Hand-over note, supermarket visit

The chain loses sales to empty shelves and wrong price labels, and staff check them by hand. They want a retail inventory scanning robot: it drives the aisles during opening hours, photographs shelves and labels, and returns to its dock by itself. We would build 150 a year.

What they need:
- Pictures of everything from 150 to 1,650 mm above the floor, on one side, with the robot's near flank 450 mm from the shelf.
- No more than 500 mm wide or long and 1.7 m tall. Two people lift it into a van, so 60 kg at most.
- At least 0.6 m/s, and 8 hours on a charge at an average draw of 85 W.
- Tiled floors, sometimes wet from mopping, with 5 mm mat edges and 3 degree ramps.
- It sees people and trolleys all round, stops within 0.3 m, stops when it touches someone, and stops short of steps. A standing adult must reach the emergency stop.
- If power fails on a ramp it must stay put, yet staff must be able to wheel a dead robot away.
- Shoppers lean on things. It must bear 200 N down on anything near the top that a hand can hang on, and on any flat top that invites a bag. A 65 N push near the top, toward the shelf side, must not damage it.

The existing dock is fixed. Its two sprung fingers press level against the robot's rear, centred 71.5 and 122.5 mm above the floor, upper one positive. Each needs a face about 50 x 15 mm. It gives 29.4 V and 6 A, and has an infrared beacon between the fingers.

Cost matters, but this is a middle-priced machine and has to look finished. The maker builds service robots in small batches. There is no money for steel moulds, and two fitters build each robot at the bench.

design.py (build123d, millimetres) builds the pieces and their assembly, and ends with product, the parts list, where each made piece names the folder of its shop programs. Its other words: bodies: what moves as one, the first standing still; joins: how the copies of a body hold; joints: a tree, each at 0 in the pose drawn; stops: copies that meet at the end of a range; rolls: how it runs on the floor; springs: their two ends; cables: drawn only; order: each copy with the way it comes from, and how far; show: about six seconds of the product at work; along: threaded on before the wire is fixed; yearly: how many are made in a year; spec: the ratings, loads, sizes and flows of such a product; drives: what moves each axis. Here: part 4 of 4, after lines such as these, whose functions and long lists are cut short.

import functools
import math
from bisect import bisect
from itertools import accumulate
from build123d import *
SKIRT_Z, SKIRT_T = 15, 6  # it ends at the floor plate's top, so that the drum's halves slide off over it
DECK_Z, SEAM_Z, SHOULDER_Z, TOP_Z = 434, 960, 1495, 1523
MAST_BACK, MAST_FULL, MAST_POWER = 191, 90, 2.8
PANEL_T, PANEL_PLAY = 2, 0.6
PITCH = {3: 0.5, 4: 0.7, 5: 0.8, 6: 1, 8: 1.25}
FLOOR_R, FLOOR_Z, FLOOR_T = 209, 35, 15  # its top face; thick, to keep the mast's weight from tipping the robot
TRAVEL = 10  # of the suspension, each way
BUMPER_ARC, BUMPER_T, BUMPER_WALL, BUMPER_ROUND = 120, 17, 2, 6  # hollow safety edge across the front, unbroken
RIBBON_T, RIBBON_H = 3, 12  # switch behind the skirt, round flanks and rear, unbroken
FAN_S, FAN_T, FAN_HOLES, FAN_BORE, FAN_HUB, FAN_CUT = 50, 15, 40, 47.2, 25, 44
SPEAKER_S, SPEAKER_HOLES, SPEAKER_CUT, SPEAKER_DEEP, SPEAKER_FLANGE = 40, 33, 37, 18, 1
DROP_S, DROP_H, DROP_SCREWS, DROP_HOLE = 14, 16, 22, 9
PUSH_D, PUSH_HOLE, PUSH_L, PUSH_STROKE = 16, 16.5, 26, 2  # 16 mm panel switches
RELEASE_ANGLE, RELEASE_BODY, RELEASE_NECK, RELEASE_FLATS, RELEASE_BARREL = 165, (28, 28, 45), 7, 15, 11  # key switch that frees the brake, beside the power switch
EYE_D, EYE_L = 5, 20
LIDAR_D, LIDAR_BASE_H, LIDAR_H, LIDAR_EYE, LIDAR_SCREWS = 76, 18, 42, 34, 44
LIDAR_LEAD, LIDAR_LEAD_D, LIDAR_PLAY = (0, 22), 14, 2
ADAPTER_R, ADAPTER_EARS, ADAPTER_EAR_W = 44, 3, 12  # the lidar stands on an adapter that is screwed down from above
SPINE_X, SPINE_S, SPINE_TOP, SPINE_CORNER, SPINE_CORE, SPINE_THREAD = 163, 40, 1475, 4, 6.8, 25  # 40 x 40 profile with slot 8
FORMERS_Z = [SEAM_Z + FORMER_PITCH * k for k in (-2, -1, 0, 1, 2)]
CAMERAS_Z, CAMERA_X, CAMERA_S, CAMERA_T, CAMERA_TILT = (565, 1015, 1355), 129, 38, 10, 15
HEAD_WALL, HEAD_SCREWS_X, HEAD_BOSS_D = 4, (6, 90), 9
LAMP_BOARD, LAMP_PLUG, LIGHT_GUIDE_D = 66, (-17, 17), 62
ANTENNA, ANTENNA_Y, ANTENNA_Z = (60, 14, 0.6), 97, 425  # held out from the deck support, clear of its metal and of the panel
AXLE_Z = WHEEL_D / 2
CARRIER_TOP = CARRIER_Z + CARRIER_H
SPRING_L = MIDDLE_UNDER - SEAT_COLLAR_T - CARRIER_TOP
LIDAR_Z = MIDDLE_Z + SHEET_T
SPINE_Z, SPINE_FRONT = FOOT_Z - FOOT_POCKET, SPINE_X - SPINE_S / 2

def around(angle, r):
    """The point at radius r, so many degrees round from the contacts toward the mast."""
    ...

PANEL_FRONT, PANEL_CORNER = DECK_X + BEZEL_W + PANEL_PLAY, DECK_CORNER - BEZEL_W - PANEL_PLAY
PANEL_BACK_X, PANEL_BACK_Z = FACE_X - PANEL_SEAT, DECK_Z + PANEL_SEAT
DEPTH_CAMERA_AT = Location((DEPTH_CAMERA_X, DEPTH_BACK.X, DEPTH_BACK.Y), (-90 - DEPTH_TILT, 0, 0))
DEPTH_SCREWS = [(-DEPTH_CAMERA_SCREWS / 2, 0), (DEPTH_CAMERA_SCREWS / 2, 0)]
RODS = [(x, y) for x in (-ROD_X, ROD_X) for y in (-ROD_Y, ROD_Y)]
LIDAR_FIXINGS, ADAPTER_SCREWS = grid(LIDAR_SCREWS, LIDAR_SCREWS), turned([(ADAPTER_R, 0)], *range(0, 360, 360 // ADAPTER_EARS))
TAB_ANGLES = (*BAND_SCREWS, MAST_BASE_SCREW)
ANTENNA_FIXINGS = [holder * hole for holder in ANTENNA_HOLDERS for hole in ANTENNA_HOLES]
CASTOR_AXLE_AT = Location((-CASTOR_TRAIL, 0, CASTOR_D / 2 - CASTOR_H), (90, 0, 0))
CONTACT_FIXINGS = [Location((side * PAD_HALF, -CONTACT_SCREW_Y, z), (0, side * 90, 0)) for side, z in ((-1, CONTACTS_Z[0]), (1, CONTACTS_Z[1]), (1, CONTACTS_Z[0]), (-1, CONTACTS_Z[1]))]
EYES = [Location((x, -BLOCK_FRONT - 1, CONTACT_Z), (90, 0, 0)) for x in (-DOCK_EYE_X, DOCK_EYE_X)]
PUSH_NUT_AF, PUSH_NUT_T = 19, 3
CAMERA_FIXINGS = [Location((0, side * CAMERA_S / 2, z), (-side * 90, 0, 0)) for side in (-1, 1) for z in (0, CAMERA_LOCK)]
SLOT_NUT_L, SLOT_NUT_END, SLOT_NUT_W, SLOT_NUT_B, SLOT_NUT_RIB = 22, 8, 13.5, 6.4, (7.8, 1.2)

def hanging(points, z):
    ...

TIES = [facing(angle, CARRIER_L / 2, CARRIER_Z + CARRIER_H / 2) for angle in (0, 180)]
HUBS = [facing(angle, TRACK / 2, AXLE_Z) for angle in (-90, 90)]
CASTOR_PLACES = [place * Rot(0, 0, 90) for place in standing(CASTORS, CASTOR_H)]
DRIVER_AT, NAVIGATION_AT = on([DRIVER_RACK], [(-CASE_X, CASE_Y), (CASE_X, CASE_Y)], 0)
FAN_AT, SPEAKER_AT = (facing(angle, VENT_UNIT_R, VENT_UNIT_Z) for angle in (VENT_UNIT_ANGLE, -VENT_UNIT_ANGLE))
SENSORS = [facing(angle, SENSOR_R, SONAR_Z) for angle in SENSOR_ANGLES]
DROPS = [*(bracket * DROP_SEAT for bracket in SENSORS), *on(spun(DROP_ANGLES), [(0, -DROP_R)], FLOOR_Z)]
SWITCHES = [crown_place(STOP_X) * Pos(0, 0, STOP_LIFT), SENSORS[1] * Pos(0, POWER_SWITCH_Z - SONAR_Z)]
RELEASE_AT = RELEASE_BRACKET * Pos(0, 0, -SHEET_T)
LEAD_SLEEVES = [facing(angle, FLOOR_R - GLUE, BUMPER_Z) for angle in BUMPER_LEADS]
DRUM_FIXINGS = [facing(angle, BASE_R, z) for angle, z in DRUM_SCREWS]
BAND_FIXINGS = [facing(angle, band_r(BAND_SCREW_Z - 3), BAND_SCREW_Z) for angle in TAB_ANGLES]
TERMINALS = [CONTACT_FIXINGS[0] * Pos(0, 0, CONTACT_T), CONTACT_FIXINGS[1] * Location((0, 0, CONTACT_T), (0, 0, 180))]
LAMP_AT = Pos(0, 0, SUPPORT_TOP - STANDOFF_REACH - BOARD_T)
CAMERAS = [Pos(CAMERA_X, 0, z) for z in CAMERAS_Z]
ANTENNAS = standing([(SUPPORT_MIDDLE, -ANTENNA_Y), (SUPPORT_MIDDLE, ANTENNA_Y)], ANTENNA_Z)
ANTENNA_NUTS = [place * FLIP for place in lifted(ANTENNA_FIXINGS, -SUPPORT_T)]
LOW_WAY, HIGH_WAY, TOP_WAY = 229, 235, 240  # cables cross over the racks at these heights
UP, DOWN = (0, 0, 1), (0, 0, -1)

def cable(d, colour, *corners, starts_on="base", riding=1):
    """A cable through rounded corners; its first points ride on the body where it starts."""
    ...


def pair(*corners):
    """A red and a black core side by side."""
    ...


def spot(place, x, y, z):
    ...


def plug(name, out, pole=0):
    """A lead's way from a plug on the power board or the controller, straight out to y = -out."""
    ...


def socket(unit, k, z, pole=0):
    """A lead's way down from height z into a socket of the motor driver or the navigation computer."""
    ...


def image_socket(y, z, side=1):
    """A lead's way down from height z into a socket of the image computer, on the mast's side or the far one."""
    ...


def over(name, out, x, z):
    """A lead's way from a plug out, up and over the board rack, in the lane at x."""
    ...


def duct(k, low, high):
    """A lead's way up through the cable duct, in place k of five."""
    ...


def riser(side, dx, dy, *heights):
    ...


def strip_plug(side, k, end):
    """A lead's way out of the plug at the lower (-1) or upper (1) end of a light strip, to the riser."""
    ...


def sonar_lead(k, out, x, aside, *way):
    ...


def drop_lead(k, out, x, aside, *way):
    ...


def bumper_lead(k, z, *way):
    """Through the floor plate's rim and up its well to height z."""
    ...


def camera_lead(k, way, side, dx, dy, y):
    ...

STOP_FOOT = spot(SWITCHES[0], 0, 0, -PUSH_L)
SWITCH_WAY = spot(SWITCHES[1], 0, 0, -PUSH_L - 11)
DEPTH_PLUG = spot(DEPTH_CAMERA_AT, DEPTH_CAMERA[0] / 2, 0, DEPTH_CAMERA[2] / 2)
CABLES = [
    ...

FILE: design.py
    cable(4, "black", *over("host", 142, -90, LOW_WAY), (-72, 0, LOW_WAY), (-89, 90, LOW_WAY), *socket(NAVIGATION_AT, 4, LOW_WAY)),
    cable(4, "black", *over("navigation", 164, 32, HIGH_WAY), (-25, 0, HIGH_WAY), *socket(NAVIGATION_AT, 0, HIGH_WAY)),
    cable(3, "black", (*LIDAR_LEAD, LIDAR_Z), (*LIDAR_LEAD, LOW_WAY), *socket(NAVIGATION_AT, 1, LOW_WAY)),
    cable(2.5, "black", spot(SPEAKER_AT, 0, 0, -SPEAKER_DEEP), spot(SPEAKER_AT, 0, 0, -SPEAKER_DEEP - 22), (-80, -70, LOW_WAY), *socket(NAVIGATION_AT, 3, LOW_WAY)),
    cable(2.5, "black", *plug("fan", 154), spot(FAN_AT, 0, -60, FAN_T / 2), spot(FAN_AT, 0, -FAN_S / 2, FAN_T / 2)),
    cable(3, "black", *over("switch", 168, -60, TOP_WAY), (-60, -40, TOP_WAY), (-12, 95, TOP_WAY), (0, 135, TOP_WAY), (0, SWITCH_WAY.Y, TOP_WAY), SWITCH_WAY, spot(SWITCHES[1], 0, 0, -PUSH_L)),
    sonar_lead(0, 145, -33, 0, (60, 60), (100, 104)), sonar_lead(1, 160, -70, 12, (-20, 60)), sonar_lead(2, 148, -80, 0, (-80, 60), (-100, 104)),
    drop_lead(0, 150, -28, -12, (85, 62), (108, 100)), drop_lead(1, 164, -66, -12, (-16, 50), (13, 85)), drop_lead(2, 152, -85, 12, (-85, 62), (-108, 100)),
    *(cable(2.5, "grey", *plug(f"drop {k + 1}", 150), *way, spot(DROPS[k], 0, 0, z - FLOOR_Z), spot(DROPS[k], 0, 0, DROP_H)) for k, z, way in ((3, 97, []), (4, 86, [(-35, -152, 86), (40, -152, 86)]))),
    bumper_lead(0, HIGH_WAY, *over("bumper 1", 155, -23, HIGH_WAY), (-15, 35, HIGH_WAY), (18, 78, HIGH_WAY)), bumper_lead(1, 125, *plug("bumper 2", 150)),
    *(cable(2, "grey", spot(eye, 0, 0, -EYE_L), spot(eye, 0, 0, -EYE_L - 11), *plug("dock", 174, pole)[::-1]) for eye, pole in zip(EYES, (-2, 2))),
    cable(4, "black", *over("image", 164, 44, LOW_WAY), (44, 79, 216), *duct(1, 216, 346), (60, 48, 346), *image_socket(32, 346, -1)),
    cable(5, "blue", *socket(NAVIGATION_AT, 2, LOW_WAY)[::-1], (-57, 92, LOW_WAY), (-30, 77, 208), *duct(2, 208, 362), *image_socket(32, 362)),
    cable(4, "yellow", *over("stop", 166, 95, LOW_WAY), (60, 20, 222), (60, 74, 222), *duct(0, 222, 335), *riser(1, 4, 4, 450, STOP_FOOT.Z - 14), STOP_FOOT - Vector(0, 0, 14), STOP_FOOT),
    *pair(*over("light 1", 164, 55, HIGH_WAY), (55, 71, 228), *duct(3, 228, 335), (110, 46, 452), (110, -42, 452), *riser(-1, -5, 4, 490), *strip_plug(-1, 0, -1)[::-1]),
    *pair(*over("light 2", 168, 64, HIGH_WAY), (64, 69, 233), *duct(4, 233, 335), *riser(1, -5, 4, 450), *strip_plug(1, 0, -1)[::-1]),
    *(core for side in (-1, 1) for k in range(3) for core in pair(*strip_plug(side, k, 1), *strip_plug(side, k + 1, -1)[::-1])),
    camera_lead(0, 1, -1, -4, -4, -16), camera_lead(1, 1, 1, -4, -4, 0), camera_lead(2, -1, -1, 4, -4, -32),
    cable(4.5, "black", DEPTH_PLUG, *riser(1, 4, -4, DEPTH_PLUG.Z, 445), *image_socket(16, 400)),
    cable(3, "black", spot(LAMP_AT, *LAMP_PLUG, 0), (*LAMP_PLUG, 346), *image_socket(16, 346, -1)),
    *(cable(1.5, "black", spot(antenna, -20, 0, -ANTENNA[2]), spot(antenna, -20, 0, -45), spot(antenna, -60, 0, -73), *image_socket(y, 352, -1)) for antenna, y in zip(ANTENNAS, (-32, 0))),
]


# ---------------------------------------------------------------- the product
def each(name, *numbers):
    """Copies by their numbers, or with one number, so many from the first."""
    return [f"{name}-{k}" for k in (range(1, numbers[0] + 1) if len(numbers) == 1 else numbers)]


def one(*names):
    return [f"{name}-1" for name in names]


def put(names, way=UP, travel=60):
    return {"put": [names] if isinstance(names, str) else names, "from": [round(v, 4) for v in way], "travel": travel}


def group(name, steps, way=UP, travel=60):
    return [{"group": name, "steps": [{"put": steps[0]}, *steps[1:]]}, put(f"@{name}", way, travel)]


def axis(place):
    return spot(place, 0, 0, 1) - place.position


def singly(name, places, travel, first=1):
    return [put(f"{name}-{k}", axis(place), travel) for k, place in enumerate(places, first)]


def made(material, finish, *names):
    return {name: {"folder": name.lower().replace(" ", "_"), "material": material, "finish": finish} for name in names}


def standard(size, *names, finish="zinc steel"):
    return {name: {"bought": size, "finish": finish} for name in names}


def unit(size, *parts):
    return {name: {"bought": size, "material": material, "finish": finish, "grams": grams, **({"threads": threads} if threads else {})} for name, material, finish, grams, *threads in parts}


def thread(d, place, depth, male=False, pitch=None):
    return {"male": male, "d": d, "pitch": pitch or PITCH[d], "from": [round(v, 2) for v in place.position], "to": [round(v, 2) for v in spot(place, 0, 0, -depth)]}


def joint(name, kind, parent, place, way, **more):
    return {"name": name, "type": kind, "on": parent, "moves": name, "at": [round(v, 2) for v in place], "axis": [round(v, 4) for v in way], **more}


def motor_parts(k):
    """What stands and what turns in hub motor k."""
    return ([f"Hub motor stator-{k}", f"Hub motor encoder-{k}", *each("Hub motor winding", 2 * k - 1, 2 * k), *each("Hub bearing inner ring", 2 * k - 1, 2 * k)],
            [f"Hub motor rotor-{k}", f"Hub motor cover-{k}", f"Hub motor magnets-{k}", f"Tyre-{k}", *each("Hub bearing outer ring", 2 * k - 1, 2 * k)])


def span(name, k, count):
    """The k-th set of so many copies."""
    return [f"{name}-{n}" for n in range(count * (k - 1) + 1, count * k + 1)]


def carrier_steps(side, k):
    return group(f"{side} carrier", [[f"Wheel carrier-{k}"], put(span("Guide bush", k, 2), UP, 20), put(span("Guide bush", k + 2, 2), DOWN, 20)], UP, 260)


def tie_steps(k):
    """A tie goes down past the battery guide, and then in against the carriers."""
    out = axis(TIES[k - 1])
    return [{"put": [f"Cradle tie-{k}"], "path": [[0, round(8 * out.Y), 0], [0, 0, 170]]}, put(span("Tie screw", k, 4), out, 150)]


def wheel_steps(k):
    return [put(sum(motor_parts(k), []), DOWN, 170), put(f"Axle clamp-{k}", DOWN, 90), put(span("Clamp screw", k, 2), DOWN, 90)]


def shelf_steps(end, k):
    castors = [put([f"Castor {part}-{n}" for part in ("plate", "fork", "wheel")], DOWN, 20) for n in (2 * k - 1, 2 * k)]
    return [*group(f"{end} shelf", [[f"Shelf-{k}"], put(span("Standoff", k, 3)[:2], UP, 20), put(span("Standoff screw", k, 2), DOWN, 25), *castors, put(span("Castor screw", k, 8), DOWN, 70)], UP, 260),
            put(span("Spacer screw", k, 3), DOWN, 70), put(f"Standoff-{3 * k}", UP, 180), put(f"Pillar screw-{k}", DOWN, 80)]


def lug_steps(k):
    return group(f"lug {k}", [[f"Drum lug-{k}"], *singly("Drum lug insert", DRUM_FIXINGS[2 * k - 2:2 * k], 12, 2 * k - 1)], UP, 30)


def sensor_steps(k):
    out = axis(SENSORS[k - 1])
    switch = [put(one("Power switch", "Power button"), out, 30), put("Switch nut-2", -out, 30)] if k == 2 else []
    return group(f"sensors {k}", [[f"Sensor bracket-{k}"], put(f"Drop sensor-{k}", axis(DROPS[k - 1]), 20), put(span("Drop sensor screw", k, 2), axis(DROPS[k - 1]), 20),
                                  put(f"Sonar-{k}", out, 30), put(f"Switch nut-{k + 2}", -out, 30), *switch], out, 50)


def antenna_steps(k):
    out = axis(ANTENNA_FIXINGS[2 * k - 1])
    return [*group(f"antenna {k}", [[f"Antenna holder-{k}"], put(f"Antenna-{k}", DOWN, 10)], out, 30), put(span("Antenna holder screw", k, 2), out, 40)]


def former_steps(k):
    inserts = [put(each("Panel insert", k - 1, k + 3), TO_SHELVES, 15)] if k > 1 else []
    return group(f"former {k}", [[f"Former-{k}"], put(f"Former sleeve-{k}", TO_SHELVES, 40), *inserts], TO_SHELVES, 40)


def rib_steps(k):
    return group(f"rib {k}", [[RIBS[k - 1]], put(span("Rib insert", k, 2), TO_SHELVES, 15)], TO_SHELVES, 160)


def camera_steps(k):
    return [*group(f"camera {k}", [[f"Camera bracket-{k}"], put(f"Shelf camera-{k}", TO_SHELVES, 30),
                                   *(put(span(name, n, 2), way, 15) for n, way in ((2 * k - 1, BACKWARD), (2 * k, FORWARD)) for name in ("Wave washer", "Tilt screw"))], TO_SHELVES, 60),
            put(span("Camera bracket screw", k, 2), TO_SHELVES, 60)]


FORWARD, BACKWARD, TO_SHELVES, FROM_SHELVES = (0, 1, 0), (0, -1, 0), (-1, 0, 0), (1, 0, 0)
SIDES = (("left", 1), ("right", 2))
RIBS = one("Lower rib") + each("Shell rib", 3)
SILVER, BLACK, SMOKED, ALUMINIUM, STEEL = "#b4b2b0 paint", "black plastic", "#17181c plastic", "aluminium 6061-T6", "mild steel S235"
SWITCH_THREAD = thread(PUSH_D, Location(), 14, male=True, pitch=1)

product = {
    "name": "Shelf inspection robot",
    "yearly": 150,
    "pieces": {
        **made("ABS", SILVER, "Cone", "Mast base", "Mast shell", "Rear drum", "Front drum"),
        **made("PA12", SILVER, "Head housing", "Head lid"),
        **made("PA12", "#dcdcde paint", "Deck bezel", "Rear bezel", "Front bezel"),
        **made("ABS", "#dcdcde paint", "Bezel rail", "Lower rail"),
        **made("PC", SMOKED, "Panel"),
        **made("PC", "#d0d0d4 plastic", "Head top"),
        **made("acrylic", SMOKED, "Head window", "Depth window"),
        **made("acrylic", "clear", "Lens window"),
        **made("acrylic", "white plastic", "Diffuser"),
        **made("resin", "white plastic", "Light guide"),
        **made("ABS", BLACK, "Slit liner", "Former", "Lower rib", "Shell rib"),
        **made("rubber EPDM", "black rubber", "Skirt", "Buffer", "Deck pad"),
        **made("foam", "black rubber", "Battery pad", "Lens hood"),
        **made("PA12", BLACK, "Contact block", "Cone tab", "Cable duct", "Lead holder", "Drum lug", "Battery guide", "Rear lap", "Front lap", "Antenna holder"),
        **made("brass C260", "nickel", "Charging contact"),
        **made(STEEL, "black paint", "Floor plate", "Deck plate"),
        **made(STEEL, "zinc steel", "Shelf", "Middle plate", "Axle clamp", "Battery strap", "Front gusset", "Rear gusset", "Counterweight", "Cradle tie"),
        **made("galvanised steel DX51D", "zinc steel", "Battery tray", "Board rack", "Driver rack", "Fan bracket", "Speaker bracket", "Camera bracket", "Sensor bracket", "Depth cradle",
               "Release bracket", "Lidar adapter"),
        **made("aluminium 5052-H32", "aluminium", "Head bracket", "Deck support"),
        **made(ALUMINIUM, "aluminium", "Standoff", "Spacer", "Rod foot", "Spring seat", "Wheel carrier", "Mast foot"),
        **made(ALUMINIUM, "black anodised aluminium", "Slit post"),
        **made("aluminium 6063-T6", "aluminium", "Spine"),
        **made("hardened shaft steel", "steel", "Guide rod"),
        **made("spring steel", "blackened steel", "Suspension spring"),
        **made("FR4", "green plastic", "Power board", "Controller board", "Brake board"),
        **made("FR4", "white plastic", "Light strip", "Lamp board"),
        **unit("hub servo motor 6.5 inch, 24 V 150 W, 4 N m, with Hall sensors and 4096-count encoder",
               ("Hub motor stator", "steel", "steel", 1350), ("Hub motor winding", "copper", "copper", 150), ("Hub motor encoder", "FR4", "green plastic", 12),
               ("Hub bearing inner ring", "steel", "steel", 12), ("Hub bearing outer ring", "steel", "steel", 19), ("Hub motor magnets", "steel", "nickel", 190),
               ("Hub motor rotor", "aluminium", "black paint", 620), ("Hub motor cover", "aluminium", "black paint", 130), ("Tyre", "rubber", "black rubber", 300)),
        **unit("short-trail swivel castor for robots, top plate 60 x 60, 50 x 20 rubber, trail 15, 40 kg",
               ("Castor plate", "steel", "zinc steel", 86), ("Castor fork", "steel", "zinc steel", 93), ("Castor wheel", "rubber", "grey rubber", 33)),
        **unit("flanged composite bush 12 x 14 x 12, flange 20", ("Guide bush", "steel", "bronze", 4.9)),
        **unit("slide-in lithium-ion battery pack 25.2 V 30 Ah with protection board and thermistor, sunk handle", ("Battery", "plastic", "blue plastic", 5200)),
        **unit("floating blind-mate battery connector, two poles, 60 V DC, 40 A", ("Battery plug", "plastic", BLACK, 12)),
        **unit("two-channel servo driver 24 V 15 A, CAN, with enable input", ("Motor driver", "aluminium", "black anodised aluminium", 430)),
        **unit("fanless navigation computer 12 V 12 W with IMU and audio amplifier", ("Navigation computer", "aluminium", "aluminium", 380)),
        **unit("fanless image computer 12 V 20 W with Wi-Fi", ("Image computer", "aluminium", "black anodised aluminium", 520)),
        **unit("360 degree lidar 5 V 2.5 W, 10 turns a second, with motor",
               ("Lidar base", "plastic", BLACK, 110, *(thread(3, place, 8) for place in hanging(LIDAR_FIXINGS, 0))), ("Lidar rotor", "plastic", BLACK, 80)),
        **unit("axial fan 50 x 50 x 15, 12 V, 21 m3/h", ("Fan frame", "plastic", BLACK, 18.6), ("Fan rotor", "plastic", BLACK, 12.8)),
        **unit("voice loudspeaker 40 mm square, 8 ohm 3 W", ("Speaker", "steel", BLACK, 44)),
        **unit("ultrasonic range sensor M16 x 1, 5 V", ("Sonar", "plastic", BLACK, 8, SWITCH_THREAD)),
        **unit("infrared time-of-flight drop sensor 5 V, to 600 mm", ("Drop sensor", "plastic", BLACK, 4)),
        **unit("infrared dock receiver 5 mm, 5 V", ("Dock receiver", "plastic", SMOKED, 1)),
        **unit("hollow safety edge switch 15 x 17, 440 long, self-adhesive, with 8k2 end resistor", ("Bumper switch", "rubber", "black rubber", 57)),
        **unit("ribbon safety switch 12 x 3, 875 long, self-adhesive, with 8k2 end resistor", ("Rear bumper switch", "rubber", "black rubber", 44)),

        **unit("latching stop switch 16 mm, two break contacts, 30 V 3 A",
               ("Stop switch", "plastic", BLACK, 9, SWITCH_THREAD), ("Stop button", "plastic", "#d8433c plastic", 3)),
        **unit("latching push switch 16 mm, 30 V 3 A",
               ("Power switch", "stainless steel", "stainless steel", 12, SWITCH_THREAD), ("Power button", "stainless steel", "stainless steel", 3)),
        **unit("key-operated cam switch 16 mm, two positions, five break contacts, 30 V 10 A",
               ("Release switch", "plastic", BLACK, 55, thread(PUSH_D, Pos(0, 0, RELEASE_NECK), RELEASE_NECK, male=True, pitch=1)), ("Release barrel", "brass", "nickel", 5)),
        **unit("sealing washer 16 x 20 x 1, EPDM", ("Switch gasket", "rubber", "black rubber", 0.2)),
        **unit("panel nut M16 x 1", ("Switch nut", "brass", "nickel", 3, thread(PUSH_D, Location(), PUSH_NUT_T, pitch=1))),
        **unit("USB camera 38 x 38, 13 megapixels, 5 V 1.5 W, M12 lens of 50 degrees upright", ("Shelf camera", "aluminium", BLACK, 35, *(thread(3, place, 8) for place in CAMERA_FIXINGS))),
        **unit("stereo depth camera 90 x 25 x 25, USB, 5 V 2 W",
               ("Depth camera", "aluminium", "dark grey paint", 72, *(thread(3, place, 7) for place in hanging(DEPTH_SCREWS, 0)))),
        **unit("self-adhesive Wi-Fi antenna 60 x 14", ("Antenna", "plastic", BLACK, 2)),
        **unit("knurled compression limiter M6, 10 long, for an 11 mm hole", ("Former sleeve", "steel", "zinc steel", 5)),
        **unit("nylon spacer 16 x 12.5 x 20", ("Liner spacer", "nylon", BLACK, 1.8)),
        **unit("push-on edge trim 5 x 6.5 for 2 mm sheet, 188 long", ("Edge trim", "rubber", "black rubber", 5)),
        **unit("push-in cable bush for a 9 mm hole", ("Cable bush", "nylon", BLACK, 0.3)),
        **unit("nylon sleeve 4 x 2.5 x 8", ("Lead sleeve", "nylon", BLACK, 0.07)),
        **unit("insulated ring lug M3 for 2.5 mm2", ("Ring terminal", "copper", "blue plastic", 1)),
        **unit("slide-in nut M6 with spring ball, for slot 8", ("Slot nut", "steel", "zinc steel", 13.8, thread(6, Pos(0, 0, SLOT_NUT_RIB[1]), SLOT_NUT_RIB[1] + SLOT_NUT_B))),
        **standard("ISO4762 M6x70", "Pillar screw"),
        **standard("ISO4762 M6x55", "Spacer screw"),
        **standard("ISO4762 M6x20", "Clamp screw"),
        **standard("ISO4762 M3x16", "Head screw"),
        **standard("ISO7380 M8x35", "Spine screw"),
        **standard("ISO7380 M8x16", "Mast foot screw"),
        **standard("ISO7380 M6x35", "Lower rod screw"),
        **standard("ISO7380 M6x25", "Upper rod screw"),
        **standard("ISO7380 M6x20", "Former screw"),
        **standard("ISO7380 M6x16", "Standoff screw", "Middle plate screw", "Slit post screw", "Head bracket screw", "Counterweight screw"),
        **standard("ISO7380 M6x12", "Gusset screw", "Camera bracket screw"),
        **standard("ISO7380 M6x8", "Castor screw"),
        **standard("ISO7380 M5x16", "Contact block screw"),
        **standard("ISO7380 M5x12", "Tie screw", "Tray screw"),
        **standard("ISO7380 M5x8", "Rack screw", "Strap screw"),
        **standard("ISO7380 M4x30", "Upper lug screw", finish="blackened steel"),
        **standard("ISO7380 M4x25", "Lower lug screw"),
        **standard("ISO7380 M4x20", "Fan screw"),
        **standard("ISO7380 M4x16", "Cone tab screw"),
        **standard("ISO7380 M4x8", "Deck support screw"),
        **standard("ISO7380 M4x6", "Case screw", "Vent bracket screw"),
        **standard("ISO7380 M3x20", "Rib screw"),
        **standard("ISO7380 M3x10", "Band screw", "Lead holder screw", finish="blackened steel"),
        **standard("ISO7380 M3x8", "Contact screw", "Drum screw", "Tilt screw", "Depth cradle screw", "Battery guide screw", "Sensor bracket screw",
                   "Release bracket screw", "Lidar screw", "Antenna holder screw"),
        **standard("ISO7380 M3x8", "Panel screw", finish="blackened steel"),
        **standard("ISO7380 M3x6", "Board screw", "Speaker screw", "Drop sensor screw", "Depth camera screw", "Lidar adapter screw"),
        **standard("ISO7089 M5", "Rack washer"),
        **standard("DIN137 M3", "Wave washer"),
        **standard("NYLON M3", "Panel washer", finish=BLACK),
        **standard("MAGNET 6x3", "Magnet", finish="nickel"),
        **standard("CLINCH M4", "Clinch nut"),
        **standard("CLINCH M3", "Speaker nut", "Antenna holder nut"),
        **standard("TAPPING 2.9x9.5", "Light strip screw", "Battery plug screw"),
        **standard("INSERT M3x6", "Contact insert", "Cone tab insert", "Head insert", "Panel insert", "Rib insert", "Drum lug insert", "Lead holder insert", finish="brass"),
        **standard("STANDOFF M3x10", "Clinch standoff"),
        **standard("ISO2338 6x16", "Dowel", finish="steel"),
    },
    "bodies": {
        "base": one("Floor plate"),
        "cradle": [*each("Wheel carrier", 2), *each("Cradle tie", 2), *each("Tie screw", 8), *each("Guide bush", 8), *each("Axle clamp", 2), *each("Clamp screw", 4),
                   *motor_parts(1)[0], *motor_parts(2)[0]],
        **{f"{side} wheel": motor_parts(k)[1] for side, k in SIDES},
        **{f"castor {part} {k}": [f"Castor {part}-{k}"] for k in range(1, 5) for part in ("fork", "wheel")},
        **{f"camera {k}": [f"Shelf camera-{k}", *span("Tilt screw", k, 4), *span("Wave washer", k, 4)] for k in range(1, 4)},
        "lidar": one("Lidar rotor"), "fan": one("Fan rotor"), "stop button": one("Stop button"), "power button": one("Power button"), "brake release": one("Release barrel"),
    },
    "joins": [
        *([bush, f"Wheel carrier-{k}", "press"] for _, k in SIDES for bush in span("Guide bush", k, 2) + span("Guide bush", k + 2, 2)),
        *([f"Former sleeve-{k}", f"Former-{k}", "press"] for k in range(1, 6)),
        ["Cable bush-1", "Shelf-1", "press"],  # held by its barbs
        ["Edge trim-1", "Board rack-1", "clamp"], ["Edge trim-2", "Driver rack-1", "clamp"],
        *([f"Magnet-{k}", f"Magnet-{k + 2}", "magnet"] for k in (1, 2)),
        *([dowel, "Mast foot-1", "press"] for dowel in each("Dowel", 2)),
        # Standoffs and nuts are clinched: the sheet flows into an undercut of their shanks
        *([nut, "Driver rack-1" if k < 8 else "Fan bracket-1", "press"] for k, nut in enumerate(each("Clinch nut", 12))),
        *([nut, "Speaker bracket-1", "press"] for nut in each("Speaker nut", 4)),
        *([nut, "Deck support-1", "press"] for nut in each("Antenna holder nut", 4)),
        *([standoff, sheet, "press"] for standoff, sheet in zip(each("Clinch standoff", 16), 8 * one("Board rack") + 4 * one("Deck support") + 4 * one("Middle plate"))),
        # Inserts are knurled and melted in
        *([insert, former, "press"] for insert, former in zip(each("Panel insert", 8), 2 * each("Former", 5)[1:])),
        *([insert, rib, "press"] for k, rib in enumerate(RIBS, 1) for insert in span("Rib insert", k, 2)),
        *([insert, f"Drum lug-{k}", "press"] for k in range(1, 5) for insert in span("Drum lug insert", k, 2)),
        *([insert, "Contact block-1", "press"] for insert in each("Contact insert", 4)),
        *([insert, "Head lid-1", "press"] for insert in each("Head insert", 2)),
        *([f"{part} insert-{k}", f"{part}-{k}", "press"] for part, count in (("Cone tab", 5), ("Lead holder", 2)) for k in range(1, count + 1)),
        *([f"Buffer-{k}", f"Rod foot-{k}", "glue"] for k in range(1, 5)),
        *([f"Buffer-{k + 4}", f"Spring seat-{k}", "glue"] for k in range(1, 5)),
        *([f"{part}-{k}", f"{seat}-{k}", "glue"] for part, seat in (("Battery pad", "Battery strap"), ("Antenna", "Antenna holder")) for k in (1, 2)),
        *([copy, carrier, "glue"] for carrier, bonded in {
            "Contact block-1": each("Dock receiver", 2),
            "Floor plate-1": one("Bumper switch", "Rear bumper switch") + each("Lead sleeve", 2),
            "Rear bumper switch-1": one("Skirt"),
            "Deck support-1": one("Deck pad"),
            "Cone-1": one("Rear lap", "Front lap", "Deck bezel"),
            "Mast base-1": one("Lower rib", "Rear bezel", "Front bezel") + each("Lower rail", 2),
            "Mast shell-1": each("Shell rib", 3) + each("Bezel rail", 2),
            "Deck bezel-1": each("Magnet", 1, 2),
            "Panel-1": each("Magnet", 3, 4) + each("Lens window", 3) + each("Lens hood", 3) + each("Diffuser", 8) + one("Light guide"),
            "Head housing-1": one("Head window", "Depth window"),
            "Head lid-1": one("Head top"),
        }.items() for copy in bonded),
    ],
    "joints": [
        joint("cradle", "slide", "base", (*RODS[0], AXLE_Z), UP, range=[-TRAVEL, TRAVEL]),
        *(joint(f"{side} wheel", "hinge", "cradle", HUBS[k - 1].position, TO_SHELVES) for side, k in SIDES),
        *(joint(f"castor fork {k}", "hinge", "base", place.position, UP) for k, place in enumerate(CASTOR_PLACES, 1)),
        *(joint(f"castor wheel {k}", "hinge", f"castor fork {k}", (place * CASTOR_AXLE_AT).position, TO_SHELVES) for k, place in enumerate(CASTOR_PLACES, 1)),
        *(joint(f"camera {k}", "hinge", "base", place.position, FORWARD, range=[-CAMERA_TILT, CAMERA_TILT], holds_by=[f"Shelf camera-{k}", f"Camera bracket-{k}"]) for k, place in enumerate(CAMERAS, 1)),
        joint("lidar", "hinge", "base", (0, 0, LIDAR_Z + LIDAR_BASE_H), UP),
        joint("fan", "hinge", "base", FAN_AT.position, axis(FAN_AT)),
        *(joint(f"{name.lower()} button", "slide", "base", place.position, axis(place), range=[-PUSH_STROKE, 0], holds_by=one(f"{name} button", f"{name} switch")) for name, place in zip(("Stop", "Power"), SWITCHES)),
        joint("brake release", "hinge", "base", RELEASE_AT.position, axis(RELEASE_AT), range=[-90, 0], holds_by=one("Release barrel", "Release switch")),
    ],
    "stops": [
        *({"joint": "cradle", "at": way * TRAVEL, "between": [f"Guide bush-{2 * k + 2 - 2 * way}", f"Buffer-{2 * k + 2 + 2 * way}"]} for _, k in SIDES for way in (-1, 1)),
        *({"joint": f"camera {k}", "at": way * CAMERA_TILT, "between": [f"Tilt screw-{4 * k}", f"Camera bracket-{k}"]} for k in range(1, 4) for way in (-1, 1)),
    ],
    "springs": [{"copy": f"Suspension spring-{k}", "from": ["cradle", [x, y, CARRIER_TOP]], "to": ["base", [x, y, CARRIER_TOP + SPRING_L]]} for k, (x, y) in enumerate(RODS, 1)],
    "cables": CABLES,
    "rolls": {"along": FORWARD, "wheels": [*([f"{side} wheel", f"Tyre-{k}"] for side, k in SIDES), *([f"castor wheel {k}", f"Castor wheel-{k}"] for k in range(1, 5))]},
    "drives": [
        *({"joint": f"{side} wheel", "by": [f"Hub motor stator-{k}", f"Hub motor rotor-{k}"], "rated": 4, "peak": 10, "speed": 486} for side, k in SIDES),
        {"joint": "lidar", "by": one("Lidar base", "Lidar rotor"), "rated": 0.004, "peak": 0.012, "speed": 3600},
    ],
    # Screws into metal go in with medium threadlocker; tie and rod screws are tightened last, with the cradle lining the rods up.
    # The lower harness is laid and tied before the middle plate goes on, the mast's before its shells; no lead ends in a cover but the stop switch's, on a plug.
    # In service the drum's halves come off the standing robot with four screws each, and bare fuses, boards, driver, sensors, fan and speaker.
    # The panel bares cameras, lights, deck support with antennas and image computer; under that, three screws from above free the lidar on its adapter.
    # Behind the panel are the screws of the mast's shells. The antennas are plugged in before the cone goes on.
    # With the robot laid down, the battery pulls off its plug by its handle, and each drive wheel comes out from below, its lead following through the notch.
    "order": [
        {"put": one("Floor plate")},
        *singly("Lead sleeve", LEAD_SLEEVES, 15), put(each("Drop sensor", 4, 5)), put(each("Drop sensor screw", 10)[6:]),
        *lug_steps(1), *lug_steps(2), put(each("Lower lug screw", 4)),
        *group("straps", [one("Battery guide"), put(each("Battery strap", 2), DOWN, 50), put(each("Battery pad", 2), DOWN, 160), put(each("Battery guide screw", 4), UP, 20),
                          put("Battery plug-1", UP, 30), put(each("Battery plug screw", 2), UP, 20)], UP, 180),
        put(each("Strap screw", 4), UP, 180),
        *group("contacts", [one("Contact block"), *singly("Contact insert", CONTACT_FIXINGS, 12), put(each("Dock receiver", 2), FORWARD, 40), put(each("Charging contact", 2), BACKWARD, 35),
                            *singly("Ring terminal", TERMINALS, 10), *singly("Contact screw", CONTACT_FIXINGS, 15)], UP, 170),
        put(each("Contact block screw", 2), UP, 170),
        put(each("Spacer", 8), UP, 170),
        *shelf_steps("rear", 1), *shelf_steps("front", 2), put("Cable bush-1", UP, 180),
        put(each("Rod foot", 4), UP, 220), put(each("Guide rod", 4), UP, 220), put(each("Lower rod screw", 4), DOWN, 60), put(each("Buffer", 4), UP, 200),
        *(step for side, k in SIDES for step in carrier_steps(side, k)), *tie_steps(1), *tie_steps(2),
        *group("board rack", [one("Board rack"), put(span("Clinch standoff", 1, 8), FORWARD, 15)], UP, 180),
        *group("driver rack", [one("Driver rack"), put(each("Clinch nut", 8), BACKWARD, 15)], UP, 180),
        put(each("Rack washer", 4), UP, 180), put(each("Rack screw", 4), UP, 180), put(each("Edge trim", 2), UP, 20),
        {"put": one("Power board", "Controller board"), "path": [[0, -35, 0], [0, 0, 170]]}, put(span("Board screw", 1, 8), BACKWARD, 40),
        put(one("Motor driver", "Navigation computer"), FORWARD, 110), put(span("Case screw", 1, 8), FORWARD, 110),
        put(each("Suspension spring", 4), UP, 120),
        *(step for k in range(1, 5) for step in group(f"seat {k}", [[f"Spring seat-{k}"], put(f"Buffer-{k + 4}", DOWN, 10)], UP, 110)),
        *group("middle plate", [
            one("Middle plate"), put(span("Clinch standoff", 4, 4), UP, 15), put(each("Slit post", 4), UP, 20), put(span("Slit post screw", 1, 4), DOWN, 25),
            put("Brake board-1", DOWN, 20), put(span("Board screw", 4, 4), DOWN, 20),
            put("Counterweight-1", DOWN, 20), put(each("Counterweight screw", 2), UP, 20),
            *group("fan", [one("Fan bracket"), put(span("Clinch nut", 3, 4), -axis(FAN_AT), 15)], DOWN, 20),
            *group("speaker", [one("Speaker bracket"), put(each("Speaker nut", 4), -axis(SPEAKER_AT), 15)], DOWN, 20),
            put(each("Vent bracket screw", 4), DOWN, 70),
            put(one("Fan frame", "Fan rotor"), axis(FAN_AT), 30), put(each("Fan screw", 4), axis(FAN_AT), 30),
            put("Speaker-1", axis(SPEAKER_AT), 40), put(each("Speaker screw", 4), axis(SPEAKER_AT), 30),
            *(step for k in (1, 2) for step in group(f"holder {k}", [[f"Lead holder-{k}"], put(f"Lead holder insert-{k}", UP, 15)], DOWN, 20)),
            put(each("Lead holder screw", 2), UP, 20)], UP, 80),
        put(each("Middle plate screw", 6), UP, 70), put(each("Upper rod screw", 4), UP, 80), put("Cable duct-1"),
        *(step for k in range(1, 4) for step in sensor_steps(k)), put(each("Sensor bracket screw", 6), UP, 20),
        *group("release", [one("Release bracket"), put(one("Release switch", "Release barrel"), -axis(RELEASE_AT), 20), put("Switch nut-6", axis(RELEASE_AT), 20)], axis(RELEASE_AT), 70),
        put(each("Release bracket screw", 2), UP, 20),
        *wheel_steps(1), *wheel_steps(2),
        put("Bumper switch-1", FORWARD, 40), put("Rear bumper switch-1", DOWN, 40), put("Skirt-1", DOWN, 40),
        *lug_steps(3), *lug_steps(4), put(each("Liner spacer", 4)), put("Slit liner-1"), put(each("Upper lug screw", 4)),
        *group("mast frame", [
            one("Mast foot"), put(each("Dowel", 2), DOWN, 20), put("Deck plate-1", DOWN, 20), put(each("Mast foot screw", 4), DOWN, 25),
            put("Spine-1", UP, 20), put("Spine screw-1", DOWN, 45), put(each("Slot nut", 17), UP, SPINE_TOP - SPINE_Z),
            put("Rear gusset-1", BACKWARD, 40), put("Front gusset-1", FORWARD, 40), put(each("Gusset screw", 1, 2), BACKWARD, 40), put(each("Gusset screw", 3, 4), FORWARD, 40), put(span("Gusset screw", 2, 4), UP, 130),
            *(step for k, angle in enumerate(TAB_ANGLES, 1) for step in group(f"tab {k}", [[f"Cone tab-{k}"], put(f"Cone tab insert-{k}", (*around(angle, 1), 0), 12)], UP, 30)),
            put(each("Cone tab screw", 10), UP, 30)], UP, 30),
        put(span("Slit post screw", 2, 4), UP, 140),
        *group("lidar", [one("Lidar adapter"), put(one("Lidar base", "Lidar rotor")), put(each("Lidar screw", 4), DOWN, 20)], UP, 190),
        put(each("Lidar adapter screw", ADAPTER_EARS), UP, 190),
        put("Image computer-1"), put(span("Case screw", 3, 4)),
        *group("deck support", [one("Deck support"), put(span("Clinch standoff", 3, 4), UP, 15), *singly("Antenna holder nut", ANTENNA_NUTS, 15),
                                put("Lamp board-1", DOWN, 140), put(span("Board screw", 3, 4), DOWN, 15), put("Deck pad-1", UP, 10), *antenna_steps(1), *antenna_steps(2)], UP, 60),
        put(each("Deck support screw", 4), UP, 140),
        *(step for k in range(1, 6) for step in former_steps(k)), put(each("Former screw", 5), TO_SHELVES),
        *(step for k in range(1, 4) for step in camera_steps(k)),
        put(each("Light strip", 8), TO_SHELVES, 30), put(each("Light strip screw", 16), TO_SHELVES, 30),
        *group("mast shell", [one("Mast shell"), *rib_steps(2), *rib_steps(3), *rib_steps(4), put(each("Bezel rail", 2), TO_SHELVES, 30), put("Switch gasket-1", axis(SWITCHES[0]), 40),
                              put(one("Stop switch", "Stop button"), axis(SWITCHES[0]), 40), put("Switch nut-1", -axis(SWITCHES[0]), 40)], FROM_SHELVES, 90),
        put(each("Rib screw", 8)[2:], TO_SHELVES, 30),
        *group("cone", [one("Cone"), put("Rear lap-1", FORWARD, 30), put("Front lap-1", BACKWARD, 30), put("Deck bezel-1"), put(each("Magnet", 1, 2), UP, 20)], UP, 200),
        *singly("Band screw", BAND_FIXINGS[:4], 20),
        *group("mast base", [one("Mast base"), *rib_steps(1), put(one("Rear bezel", "Front bezel"), (-0.6, 0, 0.8), 100), put(each("Lower rail", 2), TO_SHELVES, 30)], FROM_SHELVES, 180),
        put(each("Rib screw", 2), TO_SHELVES, 30), put("Band screw-5", FROM_SHELVES, 20),
        *group("head bracket", [one("Head bracket"), *group("depth camera", [one("Depth cradle"), put("Depth camera-1", axis(DEPTH_CAMERA_AT), 20), put(each("Depth camera screw", 2), -axis(DEPTH_CAMERA_AT), 20)], UP, 30),
                                put(each("Depth cradle screw", 2), UP, 30)], TO_SHELVES, 60),
        put(each("Head bracket screw", 2), TO_SHELVES, 160),
        {"group": "panel", "steps": [{"put": one("Panel")}, put(each("Lens window", 3) + each("Diffuser", 8), TO_SHELVES, 10), put(each("Lens hood", 3), FROM_SHELVES, 10),
                                     put(one("Light guide") + each("Magnet", 3, 4), DOWN, 10)]},
        {"put": ["@panel"], "path": [[-0.5, 0, 2.6], [-5.5, 0, 0], [-6, 0, 3], [-300, 0, 0]]},
        put(each("Panel washer", 8), TO_SHELVES, 20), put(each("Panel screw", 8), TO_SHELVES, 20),
        *group("head housing", [one("Head housing"), put("Head window-1", BACKWARD, 10), put("Depth window-1", axis(DEPTH_CAMERA_AT), 10)], TO_SHELVES, 140),
        *group("head lid", [one("Head lid"), put(each("Head insert", 2), DOWN, 15), put("Head top-1", UP, 20)], UP, 60),
        put(each("Head screw", 2), DOWN, 30),
        put("Rear drum-1", BACKWARD, 240), put("Front drum-1", FORWARD, 240), *singly("Drum screw", DRUM_FIXINGS, 15),
        put("Battery-1", DOWN, 180), put("Battery tray-1", DOWN, 60), put(each("Tray screw", 4), DOWN, 30),
    ],
    "show": [
        {"move": {"camera 1": -CAMERA_TILT, "camera 3": CAMERA_TILT}, "seconds": 0.5},  # set once by hand, with the panel off
        {"move": {"lidar": 720, "fan": 1440}, "light": True, "seconds": 1, "steady": True},
        {"move": {"roll": 1000, "lidar": 3600, "fan": 7200}, "seconds": 4.5},
    ],
    "spec": {
        "size": [2 * (FLOOR_R + RIBBON_T + SKIRT_T), 2 * FLOOR_R + BUMPER_T + RIBBON_T + SKIRT_T, None],
        "grams": 47000,
        "volts": 25.2, "watts": 85, "run_hours": 8,
        "loads": [  # a hand's full force; sideways the robot tips first
            {"on": "Head lid-1", "newtons": 200, "way": DOWN, "at": [HEAD_SCREWS_X[0], 0, TOP_Z]},
            {"on": "Panel-1", "newtons": 200, "way": DOWN, "at": [PANEL_FRONT / 2, 0, PANEL_BACK_Z + PANEL_T]},
            {"on": "Mast shell-1", "newtons": 65, "way": TO_SHELVES, "at": [MAST_BACK, 0, FORMERS_Z[-1]]},
        ],
    },
}
